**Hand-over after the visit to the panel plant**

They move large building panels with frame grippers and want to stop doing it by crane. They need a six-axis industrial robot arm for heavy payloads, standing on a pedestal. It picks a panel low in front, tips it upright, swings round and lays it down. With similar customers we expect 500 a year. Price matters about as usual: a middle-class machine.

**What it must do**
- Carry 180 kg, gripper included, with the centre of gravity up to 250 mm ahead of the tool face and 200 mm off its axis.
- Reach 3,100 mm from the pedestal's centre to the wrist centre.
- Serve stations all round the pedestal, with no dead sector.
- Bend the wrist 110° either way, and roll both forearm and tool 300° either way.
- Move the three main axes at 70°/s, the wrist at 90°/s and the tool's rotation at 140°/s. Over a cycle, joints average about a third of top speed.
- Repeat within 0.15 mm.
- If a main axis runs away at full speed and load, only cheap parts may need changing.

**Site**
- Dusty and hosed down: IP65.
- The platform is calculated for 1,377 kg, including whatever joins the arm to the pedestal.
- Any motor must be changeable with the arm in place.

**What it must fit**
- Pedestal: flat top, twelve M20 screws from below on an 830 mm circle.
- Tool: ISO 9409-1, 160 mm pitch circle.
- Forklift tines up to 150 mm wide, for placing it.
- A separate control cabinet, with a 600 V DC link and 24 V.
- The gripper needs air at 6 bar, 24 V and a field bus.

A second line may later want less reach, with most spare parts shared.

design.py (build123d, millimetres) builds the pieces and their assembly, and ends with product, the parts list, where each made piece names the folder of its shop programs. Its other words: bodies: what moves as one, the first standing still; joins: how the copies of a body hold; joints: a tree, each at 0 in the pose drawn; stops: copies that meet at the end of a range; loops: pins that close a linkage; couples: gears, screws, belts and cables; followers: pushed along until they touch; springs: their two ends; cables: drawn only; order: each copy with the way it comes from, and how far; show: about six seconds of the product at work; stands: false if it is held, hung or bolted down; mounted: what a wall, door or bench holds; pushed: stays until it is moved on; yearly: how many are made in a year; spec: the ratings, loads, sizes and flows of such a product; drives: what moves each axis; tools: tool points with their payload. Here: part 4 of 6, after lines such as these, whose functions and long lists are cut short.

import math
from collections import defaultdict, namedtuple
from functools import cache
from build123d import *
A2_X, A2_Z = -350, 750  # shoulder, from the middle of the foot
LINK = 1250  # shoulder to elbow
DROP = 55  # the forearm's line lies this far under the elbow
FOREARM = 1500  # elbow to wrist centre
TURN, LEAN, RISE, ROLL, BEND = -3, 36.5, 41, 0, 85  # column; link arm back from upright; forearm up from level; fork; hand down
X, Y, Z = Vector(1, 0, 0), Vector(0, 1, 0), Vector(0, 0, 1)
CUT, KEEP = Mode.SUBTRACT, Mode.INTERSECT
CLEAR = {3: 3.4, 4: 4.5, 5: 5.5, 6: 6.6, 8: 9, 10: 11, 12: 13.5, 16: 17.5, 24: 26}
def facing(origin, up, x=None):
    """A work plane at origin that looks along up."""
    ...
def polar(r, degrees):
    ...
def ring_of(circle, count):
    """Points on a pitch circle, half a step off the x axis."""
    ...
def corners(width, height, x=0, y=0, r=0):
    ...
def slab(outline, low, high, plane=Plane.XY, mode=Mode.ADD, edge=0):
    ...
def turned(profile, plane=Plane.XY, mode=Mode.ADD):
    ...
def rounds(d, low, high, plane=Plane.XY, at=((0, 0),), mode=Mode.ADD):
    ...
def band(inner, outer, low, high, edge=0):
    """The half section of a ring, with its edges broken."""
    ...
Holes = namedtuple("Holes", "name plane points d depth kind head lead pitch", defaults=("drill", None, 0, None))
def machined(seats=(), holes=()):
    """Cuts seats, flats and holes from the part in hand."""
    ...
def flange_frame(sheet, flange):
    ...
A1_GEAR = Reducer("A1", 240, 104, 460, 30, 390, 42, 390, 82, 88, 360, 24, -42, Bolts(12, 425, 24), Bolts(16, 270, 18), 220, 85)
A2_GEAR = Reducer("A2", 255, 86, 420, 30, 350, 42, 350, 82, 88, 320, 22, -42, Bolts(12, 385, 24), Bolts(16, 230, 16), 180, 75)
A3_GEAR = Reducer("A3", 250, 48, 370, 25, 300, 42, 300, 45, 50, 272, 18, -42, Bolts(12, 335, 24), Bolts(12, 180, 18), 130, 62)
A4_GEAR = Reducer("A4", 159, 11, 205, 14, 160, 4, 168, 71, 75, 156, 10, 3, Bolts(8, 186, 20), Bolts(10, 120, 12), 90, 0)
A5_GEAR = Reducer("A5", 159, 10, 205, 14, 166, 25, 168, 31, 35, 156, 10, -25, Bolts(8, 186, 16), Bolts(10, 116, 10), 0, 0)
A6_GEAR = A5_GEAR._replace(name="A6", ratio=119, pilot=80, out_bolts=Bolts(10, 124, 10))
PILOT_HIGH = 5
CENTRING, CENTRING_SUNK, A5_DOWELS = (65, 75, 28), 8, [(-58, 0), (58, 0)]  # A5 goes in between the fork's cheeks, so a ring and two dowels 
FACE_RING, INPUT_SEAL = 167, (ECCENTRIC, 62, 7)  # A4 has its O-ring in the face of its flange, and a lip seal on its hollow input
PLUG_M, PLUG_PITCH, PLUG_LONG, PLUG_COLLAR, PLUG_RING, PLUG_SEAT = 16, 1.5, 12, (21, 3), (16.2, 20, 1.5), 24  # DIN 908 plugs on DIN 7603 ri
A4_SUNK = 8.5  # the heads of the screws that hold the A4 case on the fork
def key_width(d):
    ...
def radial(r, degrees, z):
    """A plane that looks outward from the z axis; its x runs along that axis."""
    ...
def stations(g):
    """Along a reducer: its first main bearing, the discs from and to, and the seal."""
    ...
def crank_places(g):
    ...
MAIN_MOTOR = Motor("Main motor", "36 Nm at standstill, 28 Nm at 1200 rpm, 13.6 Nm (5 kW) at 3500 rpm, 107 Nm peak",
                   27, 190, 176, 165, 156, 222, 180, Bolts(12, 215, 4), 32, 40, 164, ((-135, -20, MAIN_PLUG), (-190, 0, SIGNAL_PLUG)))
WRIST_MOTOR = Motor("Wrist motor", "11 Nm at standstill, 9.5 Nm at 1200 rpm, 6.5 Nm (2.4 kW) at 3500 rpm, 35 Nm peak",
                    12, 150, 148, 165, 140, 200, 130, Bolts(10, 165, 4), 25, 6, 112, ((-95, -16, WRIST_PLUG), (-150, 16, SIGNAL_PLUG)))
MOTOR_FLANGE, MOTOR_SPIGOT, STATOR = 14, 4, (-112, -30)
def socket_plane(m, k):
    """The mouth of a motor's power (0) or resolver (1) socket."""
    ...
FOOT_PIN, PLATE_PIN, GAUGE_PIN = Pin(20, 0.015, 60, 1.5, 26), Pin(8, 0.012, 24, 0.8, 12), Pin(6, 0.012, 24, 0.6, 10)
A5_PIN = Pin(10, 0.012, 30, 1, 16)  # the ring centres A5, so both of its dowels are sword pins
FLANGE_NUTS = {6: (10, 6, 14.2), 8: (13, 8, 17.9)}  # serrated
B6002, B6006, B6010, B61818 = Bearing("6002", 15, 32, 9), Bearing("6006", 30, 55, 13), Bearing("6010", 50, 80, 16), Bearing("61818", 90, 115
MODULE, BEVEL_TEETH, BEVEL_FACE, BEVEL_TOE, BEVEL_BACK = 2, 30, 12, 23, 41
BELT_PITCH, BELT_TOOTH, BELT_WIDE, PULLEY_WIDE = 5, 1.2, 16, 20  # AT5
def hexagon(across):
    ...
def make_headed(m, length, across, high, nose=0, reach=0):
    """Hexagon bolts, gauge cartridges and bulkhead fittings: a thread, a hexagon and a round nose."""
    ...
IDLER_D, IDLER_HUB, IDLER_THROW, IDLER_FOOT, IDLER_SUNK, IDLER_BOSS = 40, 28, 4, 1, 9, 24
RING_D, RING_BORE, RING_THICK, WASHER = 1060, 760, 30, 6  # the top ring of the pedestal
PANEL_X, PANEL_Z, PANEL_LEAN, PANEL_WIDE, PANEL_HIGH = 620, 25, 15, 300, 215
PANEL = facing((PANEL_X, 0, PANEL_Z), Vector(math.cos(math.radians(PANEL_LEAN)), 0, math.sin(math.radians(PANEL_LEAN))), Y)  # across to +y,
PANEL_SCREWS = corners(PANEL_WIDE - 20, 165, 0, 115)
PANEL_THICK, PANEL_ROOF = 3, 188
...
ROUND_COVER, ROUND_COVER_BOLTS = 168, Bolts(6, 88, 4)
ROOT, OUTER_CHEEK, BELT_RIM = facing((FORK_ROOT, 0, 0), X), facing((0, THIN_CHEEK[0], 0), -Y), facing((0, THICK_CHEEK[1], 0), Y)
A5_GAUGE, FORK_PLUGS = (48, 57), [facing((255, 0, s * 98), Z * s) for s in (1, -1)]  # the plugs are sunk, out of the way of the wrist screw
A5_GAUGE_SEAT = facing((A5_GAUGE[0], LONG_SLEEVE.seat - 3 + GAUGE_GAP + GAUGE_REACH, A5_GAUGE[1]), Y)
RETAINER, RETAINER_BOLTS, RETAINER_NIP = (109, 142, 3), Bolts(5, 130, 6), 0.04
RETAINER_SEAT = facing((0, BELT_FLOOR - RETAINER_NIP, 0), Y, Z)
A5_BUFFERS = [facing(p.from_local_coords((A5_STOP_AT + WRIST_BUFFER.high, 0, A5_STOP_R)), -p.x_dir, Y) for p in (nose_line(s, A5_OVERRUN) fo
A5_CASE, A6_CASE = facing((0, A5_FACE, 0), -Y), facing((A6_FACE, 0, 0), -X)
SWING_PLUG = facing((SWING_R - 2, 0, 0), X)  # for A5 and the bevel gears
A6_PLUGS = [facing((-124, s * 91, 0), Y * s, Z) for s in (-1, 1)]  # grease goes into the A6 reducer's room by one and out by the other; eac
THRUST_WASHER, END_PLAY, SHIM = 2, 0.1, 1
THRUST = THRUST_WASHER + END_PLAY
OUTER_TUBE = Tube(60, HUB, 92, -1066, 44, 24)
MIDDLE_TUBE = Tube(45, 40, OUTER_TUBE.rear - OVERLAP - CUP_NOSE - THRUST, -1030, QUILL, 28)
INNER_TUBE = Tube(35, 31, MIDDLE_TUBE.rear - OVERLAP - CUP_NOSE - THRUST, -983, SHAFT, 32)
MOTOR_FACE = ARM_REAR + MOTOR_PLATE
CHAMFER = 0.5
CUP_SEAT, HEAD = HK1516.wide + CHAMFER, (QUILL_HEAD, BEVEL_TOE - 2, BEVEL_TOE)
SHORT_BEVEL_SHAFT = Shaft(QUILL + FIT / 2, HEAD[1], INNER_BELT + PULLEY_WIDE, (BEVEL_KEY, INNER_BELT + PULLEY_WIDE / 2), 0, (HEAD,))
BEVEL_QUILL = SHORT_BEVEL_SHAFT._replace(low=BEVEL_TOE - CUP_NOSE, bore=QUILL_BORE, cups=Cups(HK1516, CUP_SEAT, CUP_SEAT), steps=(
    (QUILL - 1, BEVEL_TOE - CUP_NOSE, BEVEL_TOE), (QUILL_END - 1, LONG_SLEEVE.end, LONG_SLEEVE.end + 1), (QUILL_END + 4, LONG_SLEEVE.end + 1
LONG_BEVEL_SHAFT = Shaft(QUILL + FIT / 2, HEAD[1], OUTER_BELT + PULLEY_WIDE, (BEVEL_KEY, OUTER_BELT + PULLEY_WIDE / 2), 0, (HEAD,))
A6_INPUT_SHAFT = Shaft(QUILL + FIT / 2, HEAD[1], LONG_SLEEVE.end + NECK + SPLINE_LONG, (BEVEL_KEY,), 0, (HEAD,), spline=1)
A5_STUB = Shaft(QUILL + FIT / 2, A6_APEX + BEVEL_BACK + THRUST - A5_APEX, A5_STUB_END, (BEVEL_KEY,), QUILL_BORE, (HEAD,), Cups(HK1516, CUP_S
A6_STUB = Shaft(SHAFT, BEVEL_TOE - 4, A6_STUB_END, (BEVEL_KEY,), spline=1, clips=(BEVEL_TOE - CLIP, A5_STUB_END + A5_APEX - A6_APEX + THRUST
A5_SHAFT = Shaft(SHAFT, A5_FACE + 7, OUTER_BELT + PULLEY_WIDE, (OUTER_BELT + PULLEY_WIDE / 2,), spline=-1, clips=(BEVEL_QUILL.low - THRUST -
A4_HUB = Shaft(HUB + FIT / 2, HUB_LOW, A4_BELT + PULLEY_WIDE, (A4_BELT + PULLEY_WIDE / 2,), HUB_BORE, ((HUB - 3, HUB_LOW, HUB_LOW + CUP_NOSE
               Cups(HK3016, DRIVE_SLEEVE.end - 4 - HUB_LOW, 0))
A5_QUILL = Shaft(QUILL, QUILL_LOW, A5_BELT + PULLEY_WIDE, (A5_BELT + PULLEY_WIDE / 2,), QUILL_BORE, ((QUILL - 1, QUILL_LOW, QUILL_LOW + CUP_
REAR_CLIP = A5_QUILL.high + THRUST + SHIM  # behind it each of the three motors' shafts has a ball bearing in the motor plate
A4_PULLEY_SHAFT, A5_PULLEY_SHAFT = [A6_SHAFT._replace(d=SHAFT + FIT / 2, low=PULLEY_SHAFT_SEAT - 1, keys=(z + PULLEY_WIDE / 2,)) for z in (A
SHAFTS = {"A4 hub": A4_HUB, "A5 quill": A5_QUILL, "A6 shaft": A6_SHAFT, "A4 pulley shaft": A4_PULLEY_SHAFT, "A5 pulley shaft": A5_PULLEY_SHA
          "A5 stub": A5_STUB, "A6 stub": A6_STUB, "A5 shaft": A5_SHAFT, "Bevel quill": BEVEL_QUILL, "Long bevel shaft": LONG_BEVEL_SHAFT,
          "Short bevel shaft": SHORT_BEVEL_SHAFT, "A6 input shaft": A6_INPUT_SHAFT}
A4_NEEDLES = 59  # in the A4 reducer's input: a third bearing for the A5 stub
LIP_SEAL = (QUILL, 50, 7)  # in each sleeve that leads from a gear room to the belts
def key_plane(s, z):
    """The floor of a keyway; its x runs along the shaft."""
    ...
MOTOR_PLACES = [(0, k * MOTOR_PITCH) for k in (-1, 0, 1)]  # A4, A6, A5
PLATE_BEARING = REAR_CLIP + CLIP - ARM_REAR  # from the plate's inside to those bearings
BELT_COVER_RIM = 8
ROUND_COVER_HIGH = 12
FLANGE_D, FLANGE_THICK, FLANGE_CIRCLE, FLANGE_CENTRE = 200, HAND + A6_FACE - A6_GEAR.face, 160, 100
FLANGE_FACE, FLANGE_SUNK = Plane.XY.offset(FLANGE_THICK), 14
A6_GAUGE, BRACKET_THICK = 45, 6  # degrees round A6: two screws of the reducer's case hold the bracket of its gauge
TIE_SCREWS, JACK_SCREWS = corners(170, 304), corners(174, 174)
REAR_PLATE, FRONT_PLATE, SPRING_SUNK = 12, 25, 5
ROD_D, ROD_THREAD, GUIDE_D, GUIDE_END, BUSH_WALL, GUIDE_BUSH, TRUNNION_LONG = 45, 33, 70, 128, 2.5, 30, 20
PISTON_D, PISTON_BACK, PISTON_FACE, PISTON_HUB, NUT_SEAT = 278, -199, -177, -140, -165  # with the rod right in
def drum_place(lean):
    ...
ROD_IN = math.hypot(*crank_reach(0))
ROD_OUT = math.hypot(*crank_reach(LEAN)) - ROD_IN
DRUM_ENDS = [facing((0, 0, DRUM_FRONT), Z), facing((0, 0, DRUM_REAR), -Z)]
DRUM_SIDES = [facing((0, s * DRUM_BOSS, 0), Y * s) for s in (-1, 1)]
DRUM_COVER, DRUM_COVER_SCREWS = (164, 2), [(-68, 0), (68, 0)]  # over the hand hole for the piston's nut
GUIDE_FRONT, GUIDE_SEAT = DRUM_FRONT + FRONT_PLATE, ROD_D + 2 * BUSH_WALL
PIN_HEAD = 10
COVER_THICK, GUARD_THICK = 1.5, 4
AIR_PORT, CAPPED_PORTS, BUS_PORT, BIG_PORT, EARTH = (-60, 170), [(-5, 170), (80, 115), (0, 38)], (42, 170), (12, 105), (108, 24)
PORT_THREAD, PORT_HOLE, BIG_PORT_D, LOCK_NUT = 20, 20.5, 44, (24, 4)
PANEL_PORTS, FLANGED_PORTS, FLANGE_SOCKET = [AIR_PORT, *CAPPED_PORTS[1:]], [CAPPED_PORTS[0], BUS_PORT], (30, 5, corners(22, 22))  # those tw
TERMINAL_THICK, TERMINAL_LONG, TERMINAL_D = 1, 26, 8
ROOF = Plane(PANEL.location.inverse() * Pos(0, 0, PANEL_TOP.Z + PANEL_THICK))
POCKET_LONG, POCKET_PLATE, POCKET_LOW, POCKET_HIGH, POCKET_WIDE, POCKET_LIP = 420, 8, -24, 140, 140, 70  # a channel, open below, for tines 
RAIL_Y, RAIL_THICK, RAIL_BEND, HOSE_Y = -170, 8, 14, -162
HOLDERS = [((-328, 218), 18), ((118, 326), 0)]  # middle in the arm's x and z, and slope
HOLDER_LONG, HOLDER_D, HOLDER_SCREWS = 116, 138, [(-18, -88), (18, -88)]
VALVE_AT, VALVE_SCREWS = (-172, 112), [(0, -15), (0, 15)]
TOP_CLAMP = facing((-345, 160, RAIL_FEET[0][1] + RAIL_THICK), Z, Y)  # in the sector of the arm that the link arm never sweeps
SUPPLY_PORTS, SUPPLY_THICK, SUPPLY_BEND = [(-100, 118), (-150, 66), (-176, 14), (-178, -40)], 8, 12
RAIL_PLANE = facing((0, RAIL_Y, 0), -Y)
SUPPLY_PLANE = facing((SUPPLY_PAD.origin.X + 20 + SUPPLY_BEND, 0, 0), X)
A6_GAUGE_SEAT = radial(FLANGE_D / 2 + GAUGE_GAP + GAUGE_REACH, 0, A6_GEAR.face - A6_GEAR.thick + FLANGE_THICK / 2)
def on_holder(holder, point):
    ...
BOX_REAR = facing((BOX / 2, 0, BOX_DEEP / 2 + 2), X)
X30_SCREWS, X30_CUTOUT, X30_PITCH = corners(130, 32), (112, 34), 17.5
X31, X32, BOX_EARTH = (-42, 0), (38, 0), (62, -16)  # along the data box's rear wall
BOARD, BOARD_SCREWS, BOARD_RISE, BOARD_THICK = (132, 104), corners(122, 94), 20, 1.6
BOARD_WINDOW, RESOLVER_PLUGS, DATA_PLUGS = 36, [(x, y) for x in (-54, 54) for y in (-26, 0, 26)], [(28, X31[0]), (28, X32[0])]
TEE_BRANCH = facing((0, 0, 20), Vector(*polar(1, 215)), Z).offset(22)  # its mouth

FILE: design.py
@cache
def make_air_tee():
    with BuildPart() as tee:
        add(make_headed(PORT_THREAD, 8, 27, 9, 16, 24))
        rounds(12, -22, 0, TEE_BRANCH)
    return tee.part


@cache
def make_flange_socket():
    """z = 0 is the face of its flange."""
    side, thick, holes = FLANGE_SOCKET
    with BuildPart() as socket:
        slab(corners(side, side, r=3), -thick, 0)
        turned(band(0, PORT_THREAD, -1, 22, 1))
        rounds(3, -thick, 0, at=holes, mode=CUT)
    return socket.part


@cache
def make_box_lid():
    with BuildPart() as lid:
        slab(corners(BOX, BOX, r=7), 0, LID)
        fillet(lid.edges().group_by(Axis.Z)[-1], 3)
        slab(corners(BOX - 2 * BOX_WALL, BOX - 2 * BOX_WALL, r=4), 0, LID - 3, mode=CUT)
        rounds(14, 0, LID - 3, at=LID_SCREWS)
        machined(holes=[Holes("screws", Plane.XY.offset(LID), LID_SCREWS, CLEAR[6], LID, head=(11, 6))])
    return lid.part


@cache
def make_motor_connector():
    """Rectangular bulkhead connector of size 24B with six modules."""
    with BuildPart() as connector:
        slab(corners(140, 43, r=4), 0, 5)
        slab(corners(120, 43, r=6), 5, 27)
        slab(corners(108, 32, r=2), -16, 0)
        for k in range(6):
            slab(corners(14, 30, X30_PITCH * (k - 2.5), 0, 2), 27, 38)
            rounds(6, 28, 38, at=[(X30_PITCH * (k - 2.5), y) for y in (-8, 8)], mode=CUT)
        rounds(CLEAR[4], 0, 5, at=X30_SCREWS, mode=CUT)
    return connector.part


@cache
def make_board():
    with BuildPart() as board:
        slab(corners(*BOARD), 0, BOARD_THICK)
        rounds(3.2, 0, BOARD_THICK, at=BOARD_SCREWS, mode=CUT)
        rounds(BOARD_WINDOW, 0, BOARD_THICK, mode=CUT)
    return board.part


@cache
def make_standoff():
    with BuildPart() as standoff:
        slab(hexagon(5.5), 0, BOARD_RISE)
        rounds(3, -BOX_WALL, 0)
        rounds(3, BOARD_RISE - 8, BOARD_RISE, mode=CUT)
    return standoff.part


@cache
def make_valve_block():
    with BuildPart() as block:
        slab(corners(130, 56, r=4), 0, 30)
        for x in (-44, -22, 22, 44):
            slab(corners(18, 48, x, 0, 2), 30, 48)
        rounds(CLEAR[6], 0, 30, at=VALVE_SCREWS, mode=CUT)
    return block.part


# ---------------------------------------------------------------- bought: conduits and their holders
RIB_PITCH, RIB_DEEP, CONDUIT_BORE = 14, 4, 58
CLAMP_D, CLAMP_WIDE, CLAMP_EAR = 88, 30, 10
COLUMN_CLAMP = CLAMP_PAD.origin + Z * CLAMP_DROP
FRONT_END = FRONT_CLAMP.origin + Z * CLAMP_DROP + Y * 32
HARNESS_CONDUIT, HARNESS_EAR = 62, 14
# The Y-piece parts the tool's lines from the motor harness: its origin, and the mouths of its two outlets
Y_PIECE = facing(FRONT_END, Y, Vector(-0.75, 0, 0.66).normalized())
Y_OUTLETS = [Plane.XY.offset(150), facing((0, 0, 30), Vector(polar(1, 55)[0], 0, polar(1, 55)[1]), Y).offset(150)]
CONDUIT_START = Vector(CONDUIT_PORT[0], LEFT_FACE[2][1] - COVER_THICK - 10, CONDUIT_PORT[1])
HOSE_COLLAR, WEAR_RING = ((324, -304), 14), (84, 36, 0.755)  # the ring: its diameter, its width, and its place along the conduit


def beside(holder, along):
    x, z = on_holder(holder, (along, 0))
    return Vector(x, HOSE_Y, z)


# A conduit's way: straight runs (from, to) where it is held, and between them the points that it curves through.
COLUMN_WAY = [(CONDUIT_START, CONDUIT_START - Y * 14), [(335, -346, 404), (200, -374, 399)], (COLUMN_CLAMP + X * 22, COLUMN_CLAMP - X * 22),
              [(-160, -356, 399), (-312, -300, 398), (-392, -172, 404)], (FRONT_END - Y * 50, FRONT_END)]
HOSE_WAY = [(beside(HOLDERS[0], -64), beside(HOLDERS[0], 68)), [], (beside(HOLDERS[1], -68), beside(HOLDERS[1], 68)),
            [(x, HOSE_Y, z) for x, z in ((400, 205), (497, 75), (520, -68), (472, -215))], (beside(HOSE_COLLAR, 58), beside(HOSE_COLLAR, -54))]


def way_line(way):
    runs = [Edge.make_line(*run) for run in way[::2]]
    curves = [Edge.make_spline([a @ 1, *map(Vector, points), b @ 0], [a % 1, b % 0]) for a, points, b in zip(runs, way[1::2], runs[1:])]
    return Wire([*runs, *curves])


def planes_along(points, ways):
    """Planes across a line, without a twist between them."""
    planes, x = [], Vector(1, 2, 3)
    for p, ahead in zip(points, ways):
        x = (x - ahead * x.dot(ahead)).normalized()
        planes.append(Plane(p, x, ahead))
    return planes


def way_planes(way, count):
    line = way_line(way)
    return planes_along(*zip(*[(line @ (k / count), line % (k / count)) for k in range(count + 1)]))


@cache
def make_conduit(which):
    way = {"column": COLUMN_WAY, "elbow": HOSE_WAY}[which]
    planes = way_planes(way, 2 * round(way_line(way).length / RIB_PITCH))
    outside = Solid.make_loft([Wire.make_circle(CONDUIT_D / 2 - RIB_DEEP * (k % 2), p) for k, p in enumerate(planes)], ruled=True)
    bore = Solid.make_loft([Wire.make_circle(CONDUIT_BORE / 2, p) for p in (planes[0], *planes[2:-2:2], planes[-1])], ruled=True)
    ends = [Face(Wire.make_circle(CONDUIT_D / 2, p), [Wire.make_circle(CONDUIT_BORE / 2, p)]) for p in (planes[0], planes[-1])]
    with BuildPart() as conduit:
        add(Solid(Shell([f for f in (*outside.faces(), *bore.faces()) if len(f.edges()) > 1] + ends)).fix(), clean=False)
    return conduit.part


@cache
def make_conduit_flange():
    with BuildPart() as flange:
        neck, barb = CONDUIT_D / 2 - 3, -COVER_THICK - 0.1
        turned([(CONDUIT_BORE / 2 + 2, -14), (neck - 0.5, -14), (neck + 0.5, barb), (neck, barb), (neck, 0), (46, 0), (46, 8), (41, 22), (CONDUIT_D / 2, 22), (CONDUIT_D / 2, 10),
                (CONDUIT_BORE / 2, 10), (CONDUIT_BORE / 2 + 2, 4)])
    return flange.part


@cache
def make_clamp(rise, ears):
    """The conduit runs along x, rise above the seat."""
    along = facing((0, 0, rise), X)
    with BuildPart() as clamp:
        rounds(CLAMP_D, -CLAMP_WIDE / 2, CLAMP_WIDE / 2, along)
        for _, y in CLAMP_SCREWS[-ears:]:
            slab(corners(CLAMP_WIDE, abs(y) + 12, 0, math.copysign(abs(y) / 2 + 6, y)), 0, CLAMP_EAR)
        slab(corners(CLAMP_WIDE, 60), 0, rise)
        rounds(CONDUIT_D, -CLAMP_WIDE, CLAMP_WIDE, along, mode=CUT)
        slab(corners(CLAMP_WIDE, 200), min(0, rise - CONDUIT_D / 2 - 2), rise + CLAMP_D, mode=KEEP)
        rounds(CLEAR[8], 0, CLAMP_EAR, at=CLAMP_SCREWS[-ears:], mode=CUT)
    return clamp.part


@cache
def make_harness_clamp():
    """A clamp for the motor harness, with threaded inserts in its ears."""
    along = facing((0, 0, HARNESS_RISE), X)
    with BuildPart() as clamp:
        rounds(HARNESS_CONDUIT + 16, -CLAMP_WIDE / 2, CLAMP_WIDE / 2, along)
        slab(corners(CLAMP_WIDE, 2 * CLAMP_SCREWS[1][1] + 22), 0, HARNESS_EAR)
        slab(corners(CLAMP_WIDE, 54), 0, HARNESS_RISE)
        rounds(HARNESS_CONDUIT, -CLAMP_WIDE, CLAMP_WIDE, along, mode=CUT)
        rounds(8, 0, HARNESS_EAR, at=CLAMP_SCREWS, mode=CUT)
    return clamp.part


@cache
def make_y_piece():
    """z = 0 is the end of the conduit that it closes round."""
    with BuildPart() as piece:
        rounds(CONDUIT_D + 8, -14, Y_OUTLETS[0].origin.Z)
        rounds(HARNESS_CONDUIT + 8, -150, 0, Y_OUTLETS[1])
        rounds(CONDUIT_D, -14, 0, mode=CUT)
        rounds(CONDUIT_D - 2, 0, Y_OUTLETS[0].origin.Z, mode=CUT)
        rounds(HARNESS_CONDUIT, -150, 0, Y_OUTLETS[1], mode=CUT)
    return piece.part


@cache
def make_hose_holder(lug):
    """A ribbed sleeve along x; a lug under it takes two screws along z."""
    half, r = HOLDER_LONG / 2 - (0 if lug else 10), HOLDER_D / 2
    ribs = [p for k in (-1, 0, 1) for c in [k * (half - 12)] for p in ((r - 12, c - 12), (r, c - 6, 3), (r, c + 6, 3), (r - 12, c + 12))]
    with BuildPart() as holder:
        turned([(CONDUIT_D / 2, -half), *ribs, (CONDUIT_D / 2, half)], Plane.YZ)
        if lug:
            slab(corners(68, 54, 0, -75), RAIL_Y - HOSE_Y, HOSE_Y - RAIL_Y)
            rounds(8, RAIL_Y - HOSE_Y, HOSE_Y - RAIL_Y, at=HOLDER_SCREWS, mode=CUT)
    return holder.part


# ---------------------------------------------------------------- where each copy stands, and the order of assembly
BASE = Pos(0, 0, RING_THICK)
COLUMN = BASE * Rot(0, 0, TURN)
TRAIL = BASE * Pos(0, 0, TRAIL_Z) * Rot(0, 0, TRAIL_AT)
SHOULDER = COLUMN * Pos(A2_X, 0, A2_Z) * Rot(0, LEAN, 0)
ELBOW = SHOULDER * Pos(0, 0, LINK) * Rot(0, RISE - LEAN, 0)
UNROLLED = ELBOW * Pos(-FOREARM, 0, -DROP)
WRIST = UNROLLED * Rot(ROLL, 0, 0)
SWING = WRIST * Rot(0, -BEND, 0)
DRUM = COLUMN * drum_place(LEAN)
FLIP = Rot(180, 0, 0)
PLACES, BODIES, JOINS = defaultdict(list), defaultdict(list), []


def at(frame, plane):
    return frame * plane.location


def point(place, *p):
    return [round(v, 4) for v in (place * Pos(*(p or (0, 0, 0)))).position]


def heading(place, way=Z):
    return [round(v, 6) for v in (place * Pos(way)).position - place.position]


def fit(piece, body, *places):
    """Enters copies of a piece, and gives their names."""
    names = [f"{piece}-{len(PLACES[piece]) + k + 1}" for k in range(len(places))]
    for place in places:
        PLACES[piece].append(place)
    BODIES[body] += names
    return names


def join(copies, others, how="press"):
    JOINS.extend([a, b, how] for a in copies for b in others)
    return copies


def pin_pair(pin, name, body, place, points, into):
    """A round pin and a sword pin, pressed into one piece, with their heads toward +z of the place."""
    along = Vector(*points[1]) - Vector(*points[0])
    return join([fit(piece, body, place * facing((*p, -pin.pressed), Z, along).location)[0] for piece, p in zip((name, f"Sword pin {pin.d}"), points)], [into])


def put(copies, place, travel, way=Z):
    return {"put": copies, "from": heading(place, way), "travel": travel}


def put_round(copies, place, *moves):
    """Out of its place by several straight moves."""
    return {"put": copies, "path": [heading(place, Vector(m)) for m in moves]}


def group(name, steps, place, travel, way=Z):
    return [{"group": name, "steps": steps}, put([f"@{name}"], place, travel, way)]


def screws(m, length, body, place, points, travel=0, kind="Screw"):
    return put(fit(f"{kind} M{m}x{length}", body, *[place * Pos(*p) for p in points]), place, travel or length + 10)


def screw_ring(bolts, length, body, place, travel=0, kind="Screw"):
    return screws(bolts.m, length, body, place, ring_of(*bolts[1:]), travel, kind)


def one(piece, body, place, travel, way=Z, into=None, how="press"):
    return put(join(fit(piece, body, place), [into] if into else [], how), place, travel, way)


def reducer(g, case, case_body, carrier, carrier_body):
    first, low, high, seal = stations(g)
    return [*fit(f"{g.name} reducer case", case_body, case), *fit(f"{g.name} reducer carrier", carrier_body, carrier),
            *fit(f"{g.name} main bearing", case_body, case * Pos(0, 0, first), case * Pos(0, 0, high)), *fit(f"{g.name} output seal", case_body, case * Pos(0, 0, seal + 1)),
            *fit(f"{g.name} cycloid disc", carrier_body, carrier * Pos(0, 0, low), carrier * Pos(0, 0, (low + high) / 2)),
            *(c for p in crank_places(g) for c in fit(f"{g.name} crankshaft", carrier_body, carrier * Pos(*p))), *fit(f"{g.name} O-ring", case_body, case)]


def motor_place(seat, turn=0):
    return seat * FLIP * Rot(0, 0, turn)


MOTORS = {"A1": (MAIN_MOTOR, "column", motor_place(at(COLUMN, A1_MOTOR))), "A2": (MAIN_MOTOR, "column", motor_place(at(COLUMN, A2_MOTOR))),
          "A3": (MAIN_MOTOR, "arm", motor_place(at(ELBOW, A3_MOTOR))),
          **{axis: (WRIST_MOTOR, "arm", motor_place(at(ELBOW, WRIST_LINE.offset(MOTOR_FACE)) * Pos(*p), 180)) for axis, p in zip(("A4", "A6", "A5"), MOTOR_PLACES)}}
MOTOR_COPIES = {}


def motor(axis, travel, *pinion):
    """A pinion is pressed on its motor's keyed shaft on the bench, and goes in and out with the motor; it is listed with the reducer that it is sold with"""
    m, body, place = MOTORS[axis]
    rotor = join(fit(f"{m.name} rotor", f"{axis} rotor", place), pinion)
    stator = fit(f"{m.name} stator", body, place)
    MOTOR_COPIES[axis] = stator + rotor
    parts = [*fit(f"{m.name} housing", body, place), *stator, *rotor, *fit(f"{m.name} bearing", body, place * Pos(0, 0, -22), place * Pos(0, 0, -171)),
             *fit(f"{m.name} brake", body, place * Pos(0, 0, -153)), *fit(f"{m.name} resolver", body, place * Pos(0, 0, -190))]
    return [put(parts, place, travel, -Z), screw_ring(m.bolts, 30, body, place * Pos(0, 0, -MOTOR_FLANGE) * FLIP),
            *[put_round(fit(m.sockets[k][2].name, body, at(place, socket_plane(m, k))), place, socket_plane(m, k).z_dir * 9, X * 24, *([-Z * travel] if m is MAIN_MOTOR else [])) for k in (0, 1)]]


def ball_bearing(b, place, outer_body, seat, inner_body, shaft, way=Z, travel=200):
    """A bearing's bore is up to 0.02 under size, which adds to the press; it is drawn at its nominal size"""
    return put([*join(fit(f"Bearing {b.name} outer ring", outer_body, place), seat), *join(fit(f"Bearing {b.name} inner ring", inner_body, place), shaft)], place, travel, way)


def key(s, k, body, place):
    """A key is tapped into a slot of P9; both are drawn at their nominal width"""
    shaft = next(c for c in BODIES[body][::-1] if SHAFTS.get(c.rsplit("-")[0]) is s)
    return one(f"Key {key_width(s.d)}", body, at(place, key_plane(s, s.keys[k])), 6, Z, shaft)


def needle_cups(s, body, place, shaft):
    b, low, high = s.cups
    seats = [(s.low + low - b.wide, -Z)] * (low > CUP_SEAT) + [(s.low + CHAMFER, -Z)] + [(s.high - high, Z)] * bool(high)
    return [one(f"Needle bearing {b.name}", body, place * Pos(0, 0, z), low + 4, way, shaft) for z, way in seats]


def circlip(body, place, shaft, travel, way=Z):
    return one("Circlip", body, place, travel, way, shaft, "snap")


def oil_plug(body, place):
    return [one("Sealing ring", body, place, 20), one("Oil plug", body, place * Pos(0, 0, PLUG_RING[2]), 20)]


def next_copy(piece):
    return f"{piece}-{len(PLACES[piece]) + 1}"


def cartridge(piece, s, sleeve_piece, sleeve, place, body, housing, sealed=False):
    """A keyed shaft with its bevel gear, in a sleeve between two ball bearings."""
    shaft, tube, second = next_copy(piece), next_copy(sleeve_piece), sleeve.end - sleeve.bearing.wide
    return [{"put": fit(piece, body, place)}, *(needle_cups(s, body, place, shaft) if s.cups else []), key(s, 0, body, place), one("Bevel gear 30", body, place, 220, Z, shaft),
            ball_bearing(sleeve.bearing, place * Pos(0, 0, sleeve.start), housing, [], body, [shaft]), one(sleeve_piece, housing, place, 200),
            *([one("Lip seal", housing, place * Pos(0, 0, second - LIP_SEAL[2] - 2), 90, Z, tube)] if sealed else []),
            ball_bearing(sleeve.bearing, place * Pos(0, 0, second), housing, [], body, [shaft])]


def in_mesh(place):
    """A driven bevel gear stands half a tooth on."""
    return place * Rot(0, 0, 180 / BEVEL_TEETH)


def belt(run, body, place):
    """An endless belt is hooked on its flanged pulley and slid over the plain one, and then its idler is turned out; listed as wound"""
    return {"put": fit(f"Belt {run.length}", body, place), "in_place": "wound"}


def idler(body, seat, screw=25):
    return [put([*fit("Idler hub", body, seat), *fit("Idler roller", body, seat * Pos(IDLER_THROW, 0, IDLER_FOOT))], seat, 60),
            screws(8, screw, body, seat * Pos(0, 0, IDLER_FOOT + PULLEY_WIDE - IDLER_SUNK), [(0, 0)], 60)]


def end_stop(body, line, face, way, shaft, travel):
    """A washer at the end face of a quill, and behind it a shim and a circlip on the shaft inside."""
    place = line * Pos(0, 0, face) * (Location() if way > 0 else FLIP)
    steps = [one("Thrust washer 15", body, place * Pos(0, 0, END_PLAY), travel, Z * way), one("Shim", body, place * Pos(0, 0, THRUST), travel, Z * way),
             circlip(body, place * Pos(0, 0, THRUST + SHIM), shaft, travel, Z * way)]
    return steps[::way]


# Each earth point is bare metal, masked from the paint, under a serrated washer or nut. The panel's stud stands outward for the lead from the cabinet.
EARTH_STUD = at(BASE, PANEL) * Pos(*EARTH)

EARTH_POINTS = {"panel to column": EARTH_STUD * Rot(0, 0, 110) * FLIP, "panel to base": EARTH_STUD * Pos(0, 0, -TERMINAL_THICK) * Rot(0, 0, 180) * FLIP,
                "panel outside": EARTH_STUD * Pos(0, 0, PANEL_THICK + FLANGE_NUTS[6][1]) * Rot(0, 0, -30), "base": at(BASE, BASE_EARTH) * Rot(0, 0, 90),
                "motor box": at(BASE, box_plane(-1)) * Pos(*BOX_SCREWS[0], BOX_WALL), "data box": at(at(BASE, box_plane(1)), BOX_REAR) * Pos(*BOX_EARTH),
                "column in": at(COLUMN, COLUMN_EARTH) * Rot(0, 0, 20), "column out": at(COLUMN, COLUMN_EARTH) * Pos(0, 0, TERMINAL_THICK) * Rot(0, 0, -50),
                "link arm": at(SHOULDER, LINK_EARTH) * Rot(0, 0, 180)}


def earthed(body, *names, length=16):
    places = [EARTH_POINTS[name] for name in names]
    return [*(one("Ring terminal", body, p, 20) for p in places), screws(6, length, body, places[-1] * Pos(0, 0, TERMINAL_THICK), [(0, 0)], kind="Earth screw")]


def clamp(piece, body, place, ears=CLAMP_SCREWS):
    """A clamp for a conduit, screwed down by its ears."""
    return [one(piece, body, place, 40), screws(8, 20, body, place * Pos(0, 0, CLAMP_EAR), ears)]


def clamp_pair(body, place, wall, length, *moves):
    """A clamp for the tool's lines, screwed through a wall into one for the motor harness behind it."""
    return [put_round(fit("Harness clamp", body, place * Pos(0, 0, -wall) * FLIP), place, *moves), one("Hose clamp", body, place, 40),
            screws(8, length, body, place * Pos(0, 0, CLAMP_EAR), CLAMP_SCREWS)]


A1_COLUMN, A1_BASE = at(COLUMN, A1_CASE), at(BASE, A1_CASE)
A2_COLUMN, A2_LINK = at(COLUMN, A2_CASE), at(SHOULDER, facing((0, RIGHT_WALL, 0), Y))
A3_ARM, A3_LINK = at(ELBOW, A3_CASE), at(SHOULDER, facing((0, A3_FACE, LINK), Y))
A4_FORK, A4_ARM = at(WRIST, ROOT), at(UNROLLED, ROOT)
A5_SWING, A5_FORK, A6_SWING = at(SWING, A5_CASE), at(WRIST, A5_CASE), at(SWING, A6_CASE)
FLANGE = A6_SWING * Pos(0, 0, A6_GEAR.face)
DRIVE_LINE = at(ELBOW, WRIST_LINE)
A6_CROSS, A5_CROSS = [in_mesh(at(WRIST, facing((x, 0, 0), Y))) for x in (A6_APEX, A5_APEX)]
TRUNNION_LINE, A6_LINE = at(SWING, facing((0, 0, 0), Y)), in_mesh(at(SWING, facing((0, 0, 0), -X)))
A6_STUB_LINE, A5_STUB_LINE = [at(WRIST, facing((x, 0, 0), X)) for x in (A6_APEX, A5_APEX)]
EXTENSION_PLACE, HOUSING_PLACE = [at(ELBOW, facing((x, 0, -DROP), -X)) for x in (ARM_FRONT, HOUSING_REAR)]


def pinion_place(axis, case):
    """On the motor's line and turned with its shaft, level with the reducer's mounting face."""
    place = MOTORS[axis][2]
    return place * Pos(0, 0, (place.inverse() * case).position.Z)


def base_steps():
    panel = at(BASE, PANEL)
    gauge = at(panel, ROOF) * Pos(GAUGE_X, 0, 0)
    on_gauge = [{"put": fit("Gauge plate", "base", gauge)}, one("Gauge post", "base", gauge * Pos(*GAUGE_POST, GAUGE_PLATE[2]), 14)]
    on_panel = [{"put": fit("Connector panel", "base", panel)}, *earthed("base", "panel to column", "panel to base", length=25), one("Flange nut M6", "base", panel * Pos(*EARTH, PANEL_THICK), 24),
                one("Ring terminal", "base", EARTH_POINTS["panel outside"], 20), one("Flange nut M6", "base", EARTH_POINTS["panel outside"] * Pos(0, 0, TERMINAL_THICK) * Rot(0, 0, 30), 20)]
    for piece, port in zip(("Capped flange socket", "Flange socket"), FLANGED_PORTS):
        on_panel += [one(piece, "base", panel * Pos(*port), 30, -Z), screws(3, 6, "base", panel * Pos(*port, PANEL_THICK), FLANGE_SOCKET[2])]
    for piece, places in (("Air fitting", [AIR_PORT]), ("Capped socket", CAPPED_PORTS[1:]), ("Blanking cap 44", [BIG_PORT])):
        on_panel.append(put(fit(piece, "base", *[panel * Pos(*p, PANEL_THICK) for p in places]), panel, 30))
    on_panel.append(put(fit("Lock nut", "base", *[panel * Pos(*p) * FLIP for p in PANEL_PORTS]), panel, 12, -Z))
    join(["Blanking cap 44-1"], ["Connector panel-1"])
    steps = [*earthed("base", "base"), *group("connector panel", on_panel, panel, 220, Vector(0, *polar(1, 90 + PANEL_LEAN))), screws(8, 16, "base", panel * Pos(0, 0, PANEL_THICK), PANEL_SCREWS),
             screws(6, 12, "base", gauge, ROOF_SCREWS), *group("gauge plate", on_gauge, gauge, 160, X),
             put(pin_pair(GAUGE_PIN, "Dowel 6", "base", gauge * FLIP, [(x, -y) for x, y in GAUGE_DOWELS], "Gauge plate-1"), gauge, 30), screws(6, 25, "base", gauge * Pos(0, 0, GAUGE_PLATE[2]), GAUGE_SCREWS)]
    for piece, side in (("Motor junction box", -1), ("Data junction box", 1)):
        box = at(BASE, box_plane(side))
        wall, floor = at(box, BOX_REAR), box * Pos(0, 0, BOX_WALL)
        steps += [one(piece, "base", box, 100), screws(6, 12, "base", floor, BOX_SCREWS[side < 0:], 90), *earthed("base", "motor box" if side < 0 else "data box"),
                  one(piece.replace("junction box", "cable entry"), "base", box, 100, Z, f"{piece}-1")]
        if side < 0:
            steps += [one("Motor connector X30", "base", wall, 30), screws(4, 12, "base", wall * Pos(0, 0, 5), X30_SCREWS)]
        else:
            steps += [put(fit("Standoff", "base", *[floor * Pos(*p) for p in BOARD_SCREWS]), floor, 80), one("Resolver board", "base", floor * Pos(0, 0, BOARD_RISE), 70),
                      screws(3, 6, "base", floor * Pos(0, 0, BOARD_RISE + BOARD_THICK), BOARD_SCREWS, 60), put(fit("Data socket", "base", wall * Pos(*X31), wall * Pos(*X32)), wall, 30),
                      put_round(fit("Lock nut", "base", *[wall * Pos(*p, -BOX_WALL) * FLIP for p in (X31, X32)]), box, (-5, 0, 0), (0, 0, 60))]
        steps += [one("Box lid", "base", box * Pos(0, 0, BOX_DEEP), 30), screws(6, 25, "base", box * Pos(0, 0, BOX_DEEP + LID - 6), LID_SCREWS)]
    return steps


def shroud_steps():
    steps, segments = [], [*(("Side shroud", SIDE_SEGMENT, BASE * Rot(0, 0, turn)) for turn in SIDE_TURNS), ("Rear shroud", REAR_SEGMENT, BASE)]
    for piece, seg, place in segments:
        steps += [one(piece, "base", place, 420, X), *(screws(6, 12, "base", at(place, rim_screw(a)), [(0, 0)]) for a in seg.screws)]
    for _, seg, place in segments:
        plane, flange = shroud_seam(seg, 1)
        seat = at(place, plane) * flange_frame(SHROUD_SHEET, flange) * FLIP
        for u, v, _ in flange[3].holes:
            head = seat * Pos(u, -v, 0)
            through = 2 * head.position.dot(Vector(*heading(place * Rot(0, 0, seg.arc / 2), -Y)))
            steps += [screws(6, 12, "base", head, [(0, 0)]), one("Nut M6", "base", head * Pos(0, 0, -through) * FLIP, 10)]
    return steps


def trailing_stop_steps():
    return group("trailing stop", [{"put": fit("Trailing stop", "trailing stop", TRAIL)}, *[one("Large buffer", "trailing stop", at(TRAIL, p), 24) for p in TRAIL_BUFFERS]], TRAIL, 80)


def loop_bracket_steps(body, place):
    return [one("Loop bracket", body, place, 40), screws(6, 12, body, place * Pos(0, 0, LOOP_SHEET), LOOP_SCREWS, 90)]


def loop_guide_steps():
    steps = [{"put": fit("Loop guide", "base", BASE)}, one("Loop shelf", "base", BASE * Pos(0, 0, SHELF_Z) * Rot(0, 0, SHELF_AT), 60, Z, "Loop guide-1", "weld")]
    return [*group("loop guide", steps, BASE, 260), *[screws(6, 12, "base", at(BASE, radial(GUIDE_R + GUIDE_THICK, a, z)), [(0, 0)]) for a in GUIDE_POSTS for z in GUIDE_SCREWS],
            *loop_bracket_steps("base", at(BASE, LOOP_PADS[0]))]


DRAIN_ENDS = [A1_BASE * Pos(0, 0, A1_GEAR.face + PILOT_HIGH - 1), at(BASE, DRAIN.offset(-DRAIN_WALL)) * FLIP]


def drain_steps():
    upper, lower = DRAIN_ENDS
    return [one("Hose nipple", "base", upper, 260), put_round(fit("Hose nipple", "base", lower), BASE, (70, 0, 0), (0, 0, -120)), *oil_plug("base", at(BASE, DRAIN))]


def column_steps():
    g, front = A1_GEAR, at(COLUMN, FRONT_CLAMP)
    a1 = [*reducer(g, A1_COLUMN, "column", A1_BASE, "base"), *fit("A1 centre wheel", "base", A1_BASE), *fit("A1 pinion", "A1 rotor", pinion_place("A1", A1_COLUMN))]
    return [{"put": fit("Column", "column", COLUMN)}, one("Stop pin", "column", COLUMN * Pos(*STOP_PIN, STOP_PIN_TOP), 190, Z, "Column-1"),
            one("Needle bearing HK4520", "column", at(COLUMN, PINION_BEARING), 110, Z, "Column-1"),
            *[one("Shaft seal", "column", at(COLUMN, p.offset(-PILOT_HIGH - SEAL_WIDE)), 60, Z, "Column-1") for p in (A1_MOTOR, A2_MOTOR)],
            one("Harness grommet", "column", COLUMN * Pos(*HARNESS_HOLE, DISC_Z + 2), 50, -Z, "Column-1"),
            one("Column clamp", "column", front, 90, -Y), one("Flange nut M8", "column", front * Pos(*CLAMP_SCREWS[1], CLAMP_EAR), 20), screws(8, 45, "column", at(COLUMN, FRONT_SCREW), [(0, 0)], 80),
            *loop_bracket_steps("column", at(COLUMN, LOOP_PADS[1])), put(a1, A1_COLUMN, 200), screw_ring(g.case_bolts, 50, "column", A1_COLUMN * Pos(0, 0, g.thick))]


def shoulder_steps():
    g = A2_GEAR
    a2 = [*reducer(g, A2_COLUMN, "column", A2_LINK, "link arm"), *fit("A2 pinion", "A2 rotor", pinion_place("A2", A2_COLUMN))]
    return [put(a2, A2_COLUMN, 200), screw_ring(g.case_bolts, 50, "column", A2_COLUMN * Pos(0, 0, g.thick)),
            *motor("A1", 600, "A1 pinion-1"), *motor("A2", 260, "A2 pinion-1"),
            *[s for p in (at(COLUMN, A1_PLUG), *(at(COLUMN, A2_MOTOR) * Pos(*q) for q in A2_PLUGS)) for s in oil_plug("column", p)],
            *[one("Large buffer", "column", at(COLUMN, p), 24) for p in A2_BUFFERS], one("Gauge", "column", at(COLUMN, A1_GAUGE), 20), *earthed("column", "column in", "column out"),
            one("Link arm", "link arm", SHOULDER, 300, Y), screw_ring(g.out_bolts, 55, "link arm", A2_LINK * Pos(0, 0, g.face + LINK_FOOT_PLATE), 200),
            *earthed("link arm", "link arm"), one("A2 gauge", "link arm", at(SHOULDER, A2_GAUGE), A2_REACH + 5)]


def counterbalance_steps():
    """A press holds the springs until the piston's nut is on, and the crank pin goes in with the link arm upright and the piston jacked; neither is listed"""
    stroke, front, rear = DRUM * Pos(0, 0, ROD_OUT), at(DRUM, facing((0, 0, GUIDE_FRONT), -Z)), at(DRUM, DRUM_ENDS[1])
    steps = [{"put": fit("Drum front plate", "drum", front)}, one("Rod guide", "drum", DRUM, 60, -Z, "Drum front plate-1"),
             *[one("Rod bush", "drum", DRUM * Pos(0, 0, z), 40, way, "Rod guide-1") for z, way in ((GUIDE_END + CHAMFER, -Z), (GUIDE_FRONT - GUIDE_BUSH - CHAMFER, Z))],
             *[one(piece, "drum", stroke * Pos(0, 0, PISTON_FACE), 320, -Z) for piece in ("Inner spring", "Outer spring")],
             one("Piston rod", "rod", stroke, 620), one("Piston", "rod", stroke, 80, -Z), one("Piston nut", "rod", stroke * Pos(0, 0, NUT_SEAT) * FLIP, 50),
             one("Rod eye", "rod", stroke * Pos(0, 0, ROD_IN), 50), one("Drum", "drum", DRUM, 600, -Z), screws(12, 50, "drum", DRUM * Pos(0, 0, GUIDE_FRONT), TIE_SCREWS),
             one("Drum end plate", "drum", rear, 30), screws(12, 35, "drum", rear * Pos(0, 0, REAR_PLATE), TIE_SCREWS), screws(12, 12, "drum", rear * Pos(0, 0, REAR_PLATE), JACK_SCREWS),
             one("Drum cover", "drum", rear * Pos(0, 0, REAR_PLATE), 20), screws(8, 12, "drum", rear * Pos(0, 0, REAR_PLATE + DRUM_COVER[1]), DRUM_COVER_SCREWS),
             *[one("Trunnion bush", "drum", at(DRUM, p.offset(-TRUNNION_LONG)), 30, Z, "Drum-1") for p in DRUM_SIDES]]
    (inner, outer), crank = [at(COLUMN, p) for p in PIN_SEATS], at(SHOULDER, CRANK_SEAT)
    return [*group("counterbalance", steps, DRUM, 700, -Z), put_round(fit("Trunnion pin", "column", inner), COLUMN, (0, -69, 0), (-100, 0, 0), (0, 0, 200)),
            one("Trunnion pin", "column", outer, 80), *[screws(8, 55, "column", at(COLUMN, p), [(0, 0)], 80) for p in KEEPERS],
            one("Crank pin", "link arm", crank, 160), screws(6, 20, "link arm", crank * Pos(0, 0, PIN_HEAD), CRANK_SCREWS, 60)]


def tube_steps(name, t, body, stub):
    """A tube slides over those inside it onto its rear end, and takes its coupling."""
    return [one(f"{name} tube", body, DRIVE_LINE, 1160, -Z, stub), one(f"{name} coupling", body, DRIVE_LINE * Pos(0, 0, t.front), 40, -Z, f"{name} tube-1")]


def wrist_drive_steps():
    """Three tubes in each other, each on its stub, in the drive sleeve."""
    line, s = DRIVE_LINE, DRIVE_SLEEVE
    return [{"put": fit("A6 shaft", "A6 rotor", line)}, one("Inner tube end", "A6 rotor", line * Pos(0, 0, INNER_TUBE.rear) * FLIP, 40, Z, "A6 shaft-1"),
            *tube_steps("Inner", INNER_TUBE, "A6 rotor", "Inner tube end-1"), one("Thrust washer 15", "A6 rotor", line * Pos(0, 0, INNER_TUBE.rear), 270),
            *group("A5 quill", [{"put": fit("A5 quill", "A5 tube", line)}, *needle_cups(A5_QUILL, "A5 tube", line, "A5 quill-1"),
                                one("Middle tube end", "A5 tube", line * Pos(0, 0, MIDDLE_TUBE.rear) * FLIP, 60, Z, "A5 quill-1")], line, 260),
            *tube_steps("Middle", MIDDLE_TUBE, "A5 tube", "Middle tube end-1"), one("Thrust washer 30", "A5 tube", line * Pos(0, 0, MIDDLE_TUBE.rear), 220),
            *group("A4 hub", [{"put": fit("A4 hub", "A4 tube", line)}, *needle_cups(A4_HUB, "A4 tube", line, "A4 hub-1")], line, 220),
            *tube_steps("Outer", OUTER_TUBE, "A4 tube", "A4 hub-1"),
            ball_bearing(s.bearing, line * Pos(0, 0, s.start), "arm", [], "A4 tube", ["A4 hub-1"]), one("Drive sleeve", "arm", line, 160),
            ball_bearing(s.bearing, line * Pos(0, 0, s.end - s.bearing.wide), "arm", [], "A4 tube", ["A4 hub-1"]),
            key(A4_HUB, 0, "A4 tube", line), one("A4 tube pulley", "A4 tube", line * Pos(0, 0, s.end), 110, Z, "A4 hub-1"),
            one("Thrust washer 30", "A5 tube", line * Pos(0, 0, A4_HUB.high + END_PLAY), 80),
            key(A5_QUILL, 0, "A5 tube", line), one("A5 tube pulley", "A5 tube", line * Pos(0, 0, A4_HUB.high + THRUST), 80, Z, "A5 quill-1"),
            *end_stop("A6 rotor", line, A5_QUILL.high, 1, "A6 shaft-1", 60), plate_bearing(line, "A6 rotor", "A6 shaft-1")]


def plate_bearing(line, body, shaft):
    return ball_bearing(B6002, line * Pos(0, 0, ARM_REAR + PLATE_BEARING), "arm", [], body, [shaft], Z, 50)


def pulley_shaft_steps(axis, s, side):
    line, body, shaft = DRIVE_LINE * Pos(0, side * MOTOR_PITCH, 0), f"{axis} rotor", f"{axis} pulley shaft-1"
    steps = [{"put": fit(f"{axis} pulley shaft", body, line)}, key(s, 0, body, line), one(f"{axis} motor pulley", body, line * Pos(0, 0, BULKHEAD[1]), 120, Z, shaft),
             ball_bearing(B6002, line * Pos(0, 0, PULLEY_SHAFT_SEAT), "arm", ["Arm housing-1"], body, [shaft], -Z, 20),
             circlip(body, line * Pos(0, 0, REAR_CLIP), shaft, 50), plate_bearing(line, body, shaft)]
    return group(f"{axis} pulley shaft", steps, line, 100)


def motor_plate_steps():
    """The belts are tensioned from the side when the plate is on; then the side cover closes their room."""
    plate, side = at(ELBOW, WRIST_LINE.offset(ARM_REAR)), at(ELBOW, SIDE_SEAT)
    return [*idler("arm", at(ELBOW, A4_IDLER)), *[belt(REAR_RUN, "arm", ELBOW * run) for run in REAR_RUNS],
            put(pin_pair(PLATE_PIN, "Dowel 8", "arm", plate, PLATE_DOWELS, "Arm housing-1"), plate, 20),
            *group("motor plate", [{"put": fit("Motor plate", "arm", plate)}, *idler("arm", at(ELBOW, A5_IDLER))], plate, 70),
            screws(8, 25, "arm", plate * Pos(0, 0, MOTOR_PLATE - 9), PLATE_SCREWS), one("Side cover", "arm", side, 8), screws(5, 12, "arm", side * Pos(0, 0, SIDE_COVER[2]), SIDE_SCREWS)]


def arm_steps():
    g = A3_GEAR
    a3 = [*reducer(g, A3_ARM, "arm", A3_LINK, "link arm"), *fit("A3 pinion", "A3 rotor", pinion_place("A3", A3_ARM))]
    return [{"put": fit("Arm housing", "arm", ELBOW)}, one("Shaft seal", "arm", at(ELBOW, A3_CASE.offset(-A3_SEAL - SEAL_WIDE)), 90, Z, "Arm housing-1"),
            put(a3, A3_ARM, 260), screw_ring(g.case_bolts, 45, "arm", A3_ARM * Pos(0, 0, g.thick)), *motor("A3", 100, "A3 pinion-1"),
            *group("wrist drive", wrist_drive_steps(), DRIVE_LINE, 1300), screw_ring(DRIVE_SLEEVE.bolts, 25, "arm", DRIVE_LINE * Pos(0, 0, DRIVE_SLEEVE.end), 80),
            *pulley_shaft_steps("A4", A4_PULLEY_SHAFT, -1), *pulley_shaft_steps("A5", A5_PULLEY_SHAFT, 1),
            *motor_plate_steps(), *[one("Buffer", "arm", at(ELBOW, p), 24) for p in A3_BUFFERS],
            one("Blanking cap 70", "arm", at(ELBOW, ARM_CAP), 20, Z, "Arm housing-1"), *[s for p in (A3_PLUG, A3_DRAIN) for s in oil_plug("arm", at(ELBOW, p))],
            one("Arm extension", "arm", EXTENSION_PLACE, 560), screw_ring(JOINT_BOLTS, 40, "arm", EXTENSION_PLACE * Pos(0, 0, JOINT_FLANGE), 400, "Washer screw")]


def swing_steps():
    a6 = [*reducer(A6_GEAR, A6_SWING, "swing", A6_SWING, "flange"), *fit("A6 input sleeve", "A6 input", in_mesh(A6_SWING))]
    a5 = [*reducer(A5_GEAR, A5_SWING, "swing", A5_FORK, "fork"), *fit("A5 input sleeve", "A5 input", A5_FORK)]
    shaft = cartridge("A6 input shaft", A6_INPUT_SHAFT, "Long sleeve", LONG_SLEEVE, A6_LINE, "A6 input", "swing")
    PLACES["Long sleeve"][-1] = at(SWING, facing((0, 0, 0), -X))
    rim, ring = A6_SWING * Pos(0, 0, A6_GEAR.thick), ring_of(*A6_GEAR.case_bolts[1:])
    bracket, pair = rim * Rot(0, 0, A6_GAUGE), sorted(ring, key=lambda p: math.dist(p, polar(100, A6_GAUGE)))[:2]
    return [{"put": fit("Swing body", "swing", SWING)}, *group("A6 input", shaft, A6_LINE, 160), screw_ring(LONG_SLEEVE.bolts, 30, "swing", PLACES["Long sleeve"][-1] * Pos(0, 0, LONG_SLEEVE.end), 90),
            put(a6, A6_SWING, 60), screws(8, 30, "swing", rim, [p for p in ring if p not in pair]),
            one("Gauge bracket", "swing", bracket, 40), screws(8, 35, "swing", rim * Pos(0, 0, BRACKET_THICK), pair), one("Gauge", "swing", at(bracket, A6_GAUGE_SEAT), 20),
            put(a5, A5_SWING, 60), screw_ring(A5_GEAR.case_bolts, 30, "swing", A5_SWING * Pos(0, 0, A5_GEAR.thick)), *[s for p in (SWING_PLUG, *A6_PLUGS) for s in oil_plug("swing", at(SWING, p))],
            one("Tool flange", "flange", FLANGE, 20), screw_ring(A6_GEAR.out_bolts, 30, "flange", FLANGE * Pos(0, 0, FLANGE_THICK - FLANGE_SUNK), 50)]


def stub_steps():
    return [*cartridge("A5 stub", A5_STUB, "Short sleeve", SHORT_SLEEVE, A5_STUB_LINE, "A5 tube", "fork"),
            *group("A6 stub", [{"put": fit("A6 stub", "A6 rotor", A6_STUB_LINE)}, key(A6_STUB, 0, "A6 rotor", A6_STUB_LINE), one("Bevel gear 15", "A6 rotor", A6_STUB_LINE, 30, -Z, "A6 stub-1"),
                               circlip("A6 rotor", A6_STUB_LINE * Pos(0, 0, A6_STUB.clips[0]), "A6 stub-1", 10, -Z), one("Thrust washer 15", "A6 rotor", A6_STUB_LINE * Pos(0, 0, BEVEL_BACK), 340)], A6_STUB_LINE, 340, -Z),
            *end_stop("A6 rotor", A5_STUB_LINE, A5_STUB.high, 1, "A6 stub-1", 70)]


def cross_steps(name, piece, s, line, body, pulley):
    shaft = next_copy(piece)
    steps = [*cartridge(piece, s, "Long sleeve", LONG_SLEEVE, line, body, "fork", True), key(s, 1, body, line), one(pulley, body, line * Pos(0, 0, LONG_SLEEVE.end), 60, Z, shaft)]
    seat = PLACES["Long sleeve"][-1] = line * Rot(0, 0, 90 - 180 / BEVEL_TEETH)
    return [*group(name, steps, line, 150), screw_ring(LONG_SLEEVE.bolts, 30, "fork", seat * Pos(0, 0, LONG_SLEEVE.end), 70)]

def trunnion_steps():
    """The quill's thick end is the outer one, so bearings, sleeve and gear go on from its nose."""
    line, inner, s, body = TRUNNION_LINE, at(WRIST, facing((0, 0, 0), Y)), LONG_SLEEVE, "A6 trunnion shaft"
    quill, sleeve, second, retainer = next_copy("Bevel quill"), next_copy("Long sleeve"), s.end - s.bearing.wide, at(WRIST, RETAINER_SEAT)
    on_sleeve = [{"put": fit("Long sleeve", "swing", line)}, one("Lip seal", "swing", line * Pos(0, 0, second - LIP_SEAL[2] - 2), 90, Z, sleeve),
                 ball_bearing(B61818, line * Pos(0, 0, BELT_FLOOR - B61818.wide), "fork", ["Fork-1"], "swing", [sleeve], Z, 50)]
    steps = [{"put": fit("Bevel quill", body, line)}, *needle_cups(BEVEL_QUILL, body, line, quill), ball_bearing(s.bearing, line * Pos(0, 0, second), "swing", [], body, [quill], -Z),
             *group("trunnion sleeve", on_sleeve, line, 200, -Z), ball_bearing(s.bearing, line * Pos(0, 0, s.start), "swing", [], body, [quill], -Z),
             key(BEVEL_QUILL, 0, body, line), one("Bevel gear 30", body, line, 50, -Z, quill),
             key(BEVEL_QUILL, 1, body, line), one("A6 trunnion pulley", body, line * Pos(0, 0, INNER_BELT - 1), 40, Z, quill),
             *group("A5 shaft", [{"put": fit("A5 shaft", "A5 input", inner)}, *end_stop("A5 input", inner, BEVEL_QUILL.low, -1, "A5 shaft-1", 190)], inner, 190, -Z),
             key(A5_SHAFT, 0, "A5 input", inner), one("A5 input pulley", "A5 input", inner * Pos(0, 0, OUTER_BELT - 1), 30, Z, "A5 shaft-1")]
    return [*group("trunnion", steps, line, 240), screw_ring(s.bolts, 30, "swing", line * Pos(0, 0, s.end), 70),
            one("Bearing retainer", "fork", retainer, 60), screw_ring(RETAINER_BOLTS, 12, "fork", retainer * Pos(0, 0, RETAINER[2]), 60)]


def wrist_steps():
    g, cheek, rim = A4_GEAR, at(WRIST, OUTER_CHEEK), at(WRIST, BELT_RIM)
    root, (inner_seat, outer_seat) = ring_of(*g.case_bolts[1:]), [at(WRIST, p) for p in FORK_IDLERS]
    carrier = A5_FORK * Pos(0, 0, A5_GEAR.face)
    # The wrist's twelve screws lie in the housing from here on. They are tightened crosswise, two opposite ones at a time, with A4 turned to bring the fork's flat sides under them.
    housing = [{"put": fit("Wrist housing", "arm", HOUSING_PLACE)}, screw_ring(WRIST_BOLTS, 160, "arm", HOUSING_PLACE * Pos(0, 0, HOUSING_GRIP), kind="Washer screw")]
    a4 = [*reducer(g, A4_FORK, "fork", A4_ARM, "arm"), *fit("A4 input sleeve", "A4 tube", A4_ARM), *fit("A4 input seal", "arm", A4_ARM * Pos(0, 0, g.face + PILOT_HIGH - 1 - INPUT_SEAL[2]))]
    return [{"put": fit("Fork", "fork", WRIST)}, *group("stubs", stub_steps(), A5_STUB_LINE, 180),
            screw_ring(SHORT_SLEEVE.bolts, 16, "fork", A5_STUB_LINE * Pos(0, 0, SHORT_SLEEVE.end - 7), 30),
            *group("A4 reducer", [{"put": a4}, one("Needle bearing HK3016", "A4 tube", A4_ARM * Pos(0, 0, A4_NEEDLES), 90, -Z, "A4 input sleeve-1")], A4_FORK, 220),
            *[put(fit("Flange nut M8", "fork", *[A4_FORK * Pos(x, y, -ROOT_FLANGE) * FLIP for x, y in root if y * side > 0]), A4_FORK, 130, Y * side) for side in (-1, 1)],
            screw_ring(g.case_bolts, 35, "fork", A4_FORK * Pos(0, 0, g.thick - A4_SUNK), 120),
            *group("wrist housing", housing, HOUSING_PLACE, 240, -Z), screw_ring(g.out_bolts, 35, "arm", A4_ARM * Pos(0, 0, g.face + WEB_THICK), 140, "Washer screw"),
            one("Gauge", "arm", at(HOUSING_PLACE, A4_GAUGE), 30), *[s for p in FORK_PLUGS for s in oil_plug("fork", at(WRIST, p))],
            *[one("Wrist buffer", "fork", at(WRIST, p), 30) for p in A5_BUFFERS],
            one("Blanking cap 25", "arm", at(HOUSING_PLACE, HOUSING_CAP), 20, Z, "Wrist housing-1"),
            *cross_steps("A6 cross shaft", "Short bevel shaft", SHORT_BEVEL_SHAFT, A6_CROSS, "A6 cross shaft", "A6 wrist pulley"),
            *cross_steps("A5 cross shaft", "Long bevel shaft", LONG_BEVEL_SHAFT, A5_CROSS, "A5 cross shaft", "A5 wrist pulley"),
            *group("swing", swing_steps(), WRIST, 260, -X), one("Centring ring", "fork", carrier * Pos(0, 0, -CENTRING_SUNK + 0.5), 60, Z, "Fork-1"), *trunnion_steps(),
            put(join(fit("Dowel 10", "fork", *[carrier * Pos(*p, A5_PIN.pressed) * FLIP for p in A5_DOWELS]), ["Fork-1"]), carrier, 60),
            screw_ring(A5_GEAR.out_bolts, 35, "fork", cheek * Pos(0, 0, -CHEEK_SUNK), 60, "Washer screw"), one("Gauge", "fork", at(WRIST, A5_GAUGE_SEAT), 60),
            *idler("fork", inner_seat), one("Idler spacer", "fork", outer_seat, 60), belt(A6_RUN, "fork", WRIST * INNER_RUN),
            *idler("fork", outer_seat * Pos(0, 0, OUTER_BELT - INNER_BELT), 45), belt(A5_RUN, "fork", WRIST * OUTER_RUN),
            one("Belt cover", "fork", rim, 40), screws(6, 20, "fork", rim * Pos(0, 0, BELT_COVER_RIM), BELT_SCREWS, 40),
            one("Round cover", "fork", cheek, 20), screw_ring(ROUND_COVER_BOLTS, 16, "fork", cheek * Pos(0, 0, ROUND_COVER_HIGH - 7))]


def column_dress_steps():
    steps, cover, left = [], at(COLUMN, BACK_UPPER), at(COLUMN, facing((0, LEFT_FACE[2][1] - COVER_THICK, 0), -Y))
    for place in (at(COLUMN, facing(POCKET_LEFT, -Y)), at(COLUMN, facing(POCKET_RIGHT, Y, -X))):
        steps += [one("Pocket plate", "column", place, 30), put(fit("Bolt M16x25", "column", *[place * Pos(*p, POCKET_PLATE) for p in POCKET_BOLTS]), place, 90)]
    guard = COLUMN * Pos(*GUARD_AT)
    return [*steps, put_round(fit("Rear cover", "column", cover), COLUMN, (5, -6, 0), (160, 0, 0)), *[screws(6, 12, "column", at(COLUMN, plane.offset(COVER_THICK)), [p]) for plane, p in COVER_SCREWS],
            screws(6, 12, "column", left, [COVER_SIDE_SCREW]), one("Conduit flange", "column", left * Pos(*CONDUIT_PORT), 20, Z, "Rear cover-1", "snap"),
            *clamp("Column clamp", "column", at(COLUMN, CLAMP_PAD), CLAMP_SCREWS[1:]),
            {"put": join(fit("Column conduit", "column", COLUMN), ["Column clamp-1", "Column clamp-2", "Conduit flange-1"], "clamp"), "in_place": "threaded"},
            one("Y-piece", "column", at(COLUMN, Y_PIECE), 30, Z, "Column conduit-1", "clamp"), *[screws(8, 12, "column", at(COLUMN, p), [(0, 0)]) for p in BOSS_SCREWS],
            one("Cable guard", "column", guard, 30), screws(6, 12, "column", guard * Pos(0, 0, GUARD_THICK), GUARD_SCREWS)]


def arm_dress_steps():
    rail, supply, hose = at(ELBOW, RAIL_PLANE), at(ELBOW, SUPPLY_PLANE), way_line(HOSE_WAY)
    ring = facing(hose @ WEAR_RING[2], hose % WEAR_RING[2], Y)
    valves, collar = rail * Pos(*VALVE_AT, RAIL_THICK), at(ELBOW, facing(beside(HOSE_COLLAR, 0), -Y)) * Rot(0, 0, HOSE_COLLAR[1])
    on_rail = [{"put": fit("Hose rail", "arm", rail)}, *clamp_pair("arm", at(ELBOW, TOP_CLAMP), RAIL_THICK, 30, (0, 0, -40)),
               one("Valve block", "arm", valves, 20), screws(6, 40, "arm", valves * Pos(0, 0, 30), VALVE_SCREWS)]
    on_plate = [{"put": fit("Supply plate", "arm", supply)},
                *[one(piece, "arm", supply * Pos(*p, SUPPLY_THICK), 20) for piece, p in zip(("Air tee", "Bus socket", "Air fitting", "Air fitting"), SUPPLY_PORTS)]]
    steps = [{"group": "hose rail", "steps": on_rail}, put_round(["@hose rail"], ELBOW, (0, 0, 5), (-60, 0, 0), (0, 0, 250)),
             *[screws(8, 20, "arm", ELBOW * Pos(x, 0, z + RAIL_THICK), RAIL_SCREWS) for x, z in RAIL_FEET],
             {"group": "supply plate", "steps": on_plate}, put_round(["@supply plate"], ELBOW, (-69, 0, 0), (0, -100, 160)),
             screws(8, 20, "arm", at(ELBOW, SUPPLY_PAD.offset(SUPPLY_THICK)), RAIL_SCREWS)]
    for (x, z), slope in HOLDERS:
        place = at(ELBOW, facing((x, HOSE_Y, z), -Y)) * Rot(0, 0, slope)
        steps += [one("Hose holder", "arm", place, 60, Y), screws(8, 20, "arm", place * Pos(0, 0, HOSE_Y - RAIL_Y + RAIL_THICK), HOLDER_SCREWS)]
    return [*steps, {"put": join(fit("Elbow conduit", "arm", ELBOW), ["Hose holder-1", "Hose holder-2"], "clamp"), "in_place": "threaded"},
            {"put": join(fit("Wear ring", "arm", at(ELBOW, ring.offset(-WEAR_RING[1] / 2))), ["Elbow conduit-1"], "clamp"), "along": "Elbow conduit-1"},
            one("Wear collar", "arm", collar, 120, -X, "Elbow conduit-1", "clamp"),
            *[s for p, along in zip(LINK_CLAMPS, (-180, 190)) for s in clamp_pair("link arm", at(SHOULDER, p), CLAMP_BOSS, 55, (0, 0, -34), (along, 0, 0), (0, 0, 250))],
            *clamp("Hose clamp", "arm", at(ELBOW, ARM_CLAMP)), *clamp("Hose clamp", "arm", at(HOUSING_PLACE, HOUSING_CLAMP))]
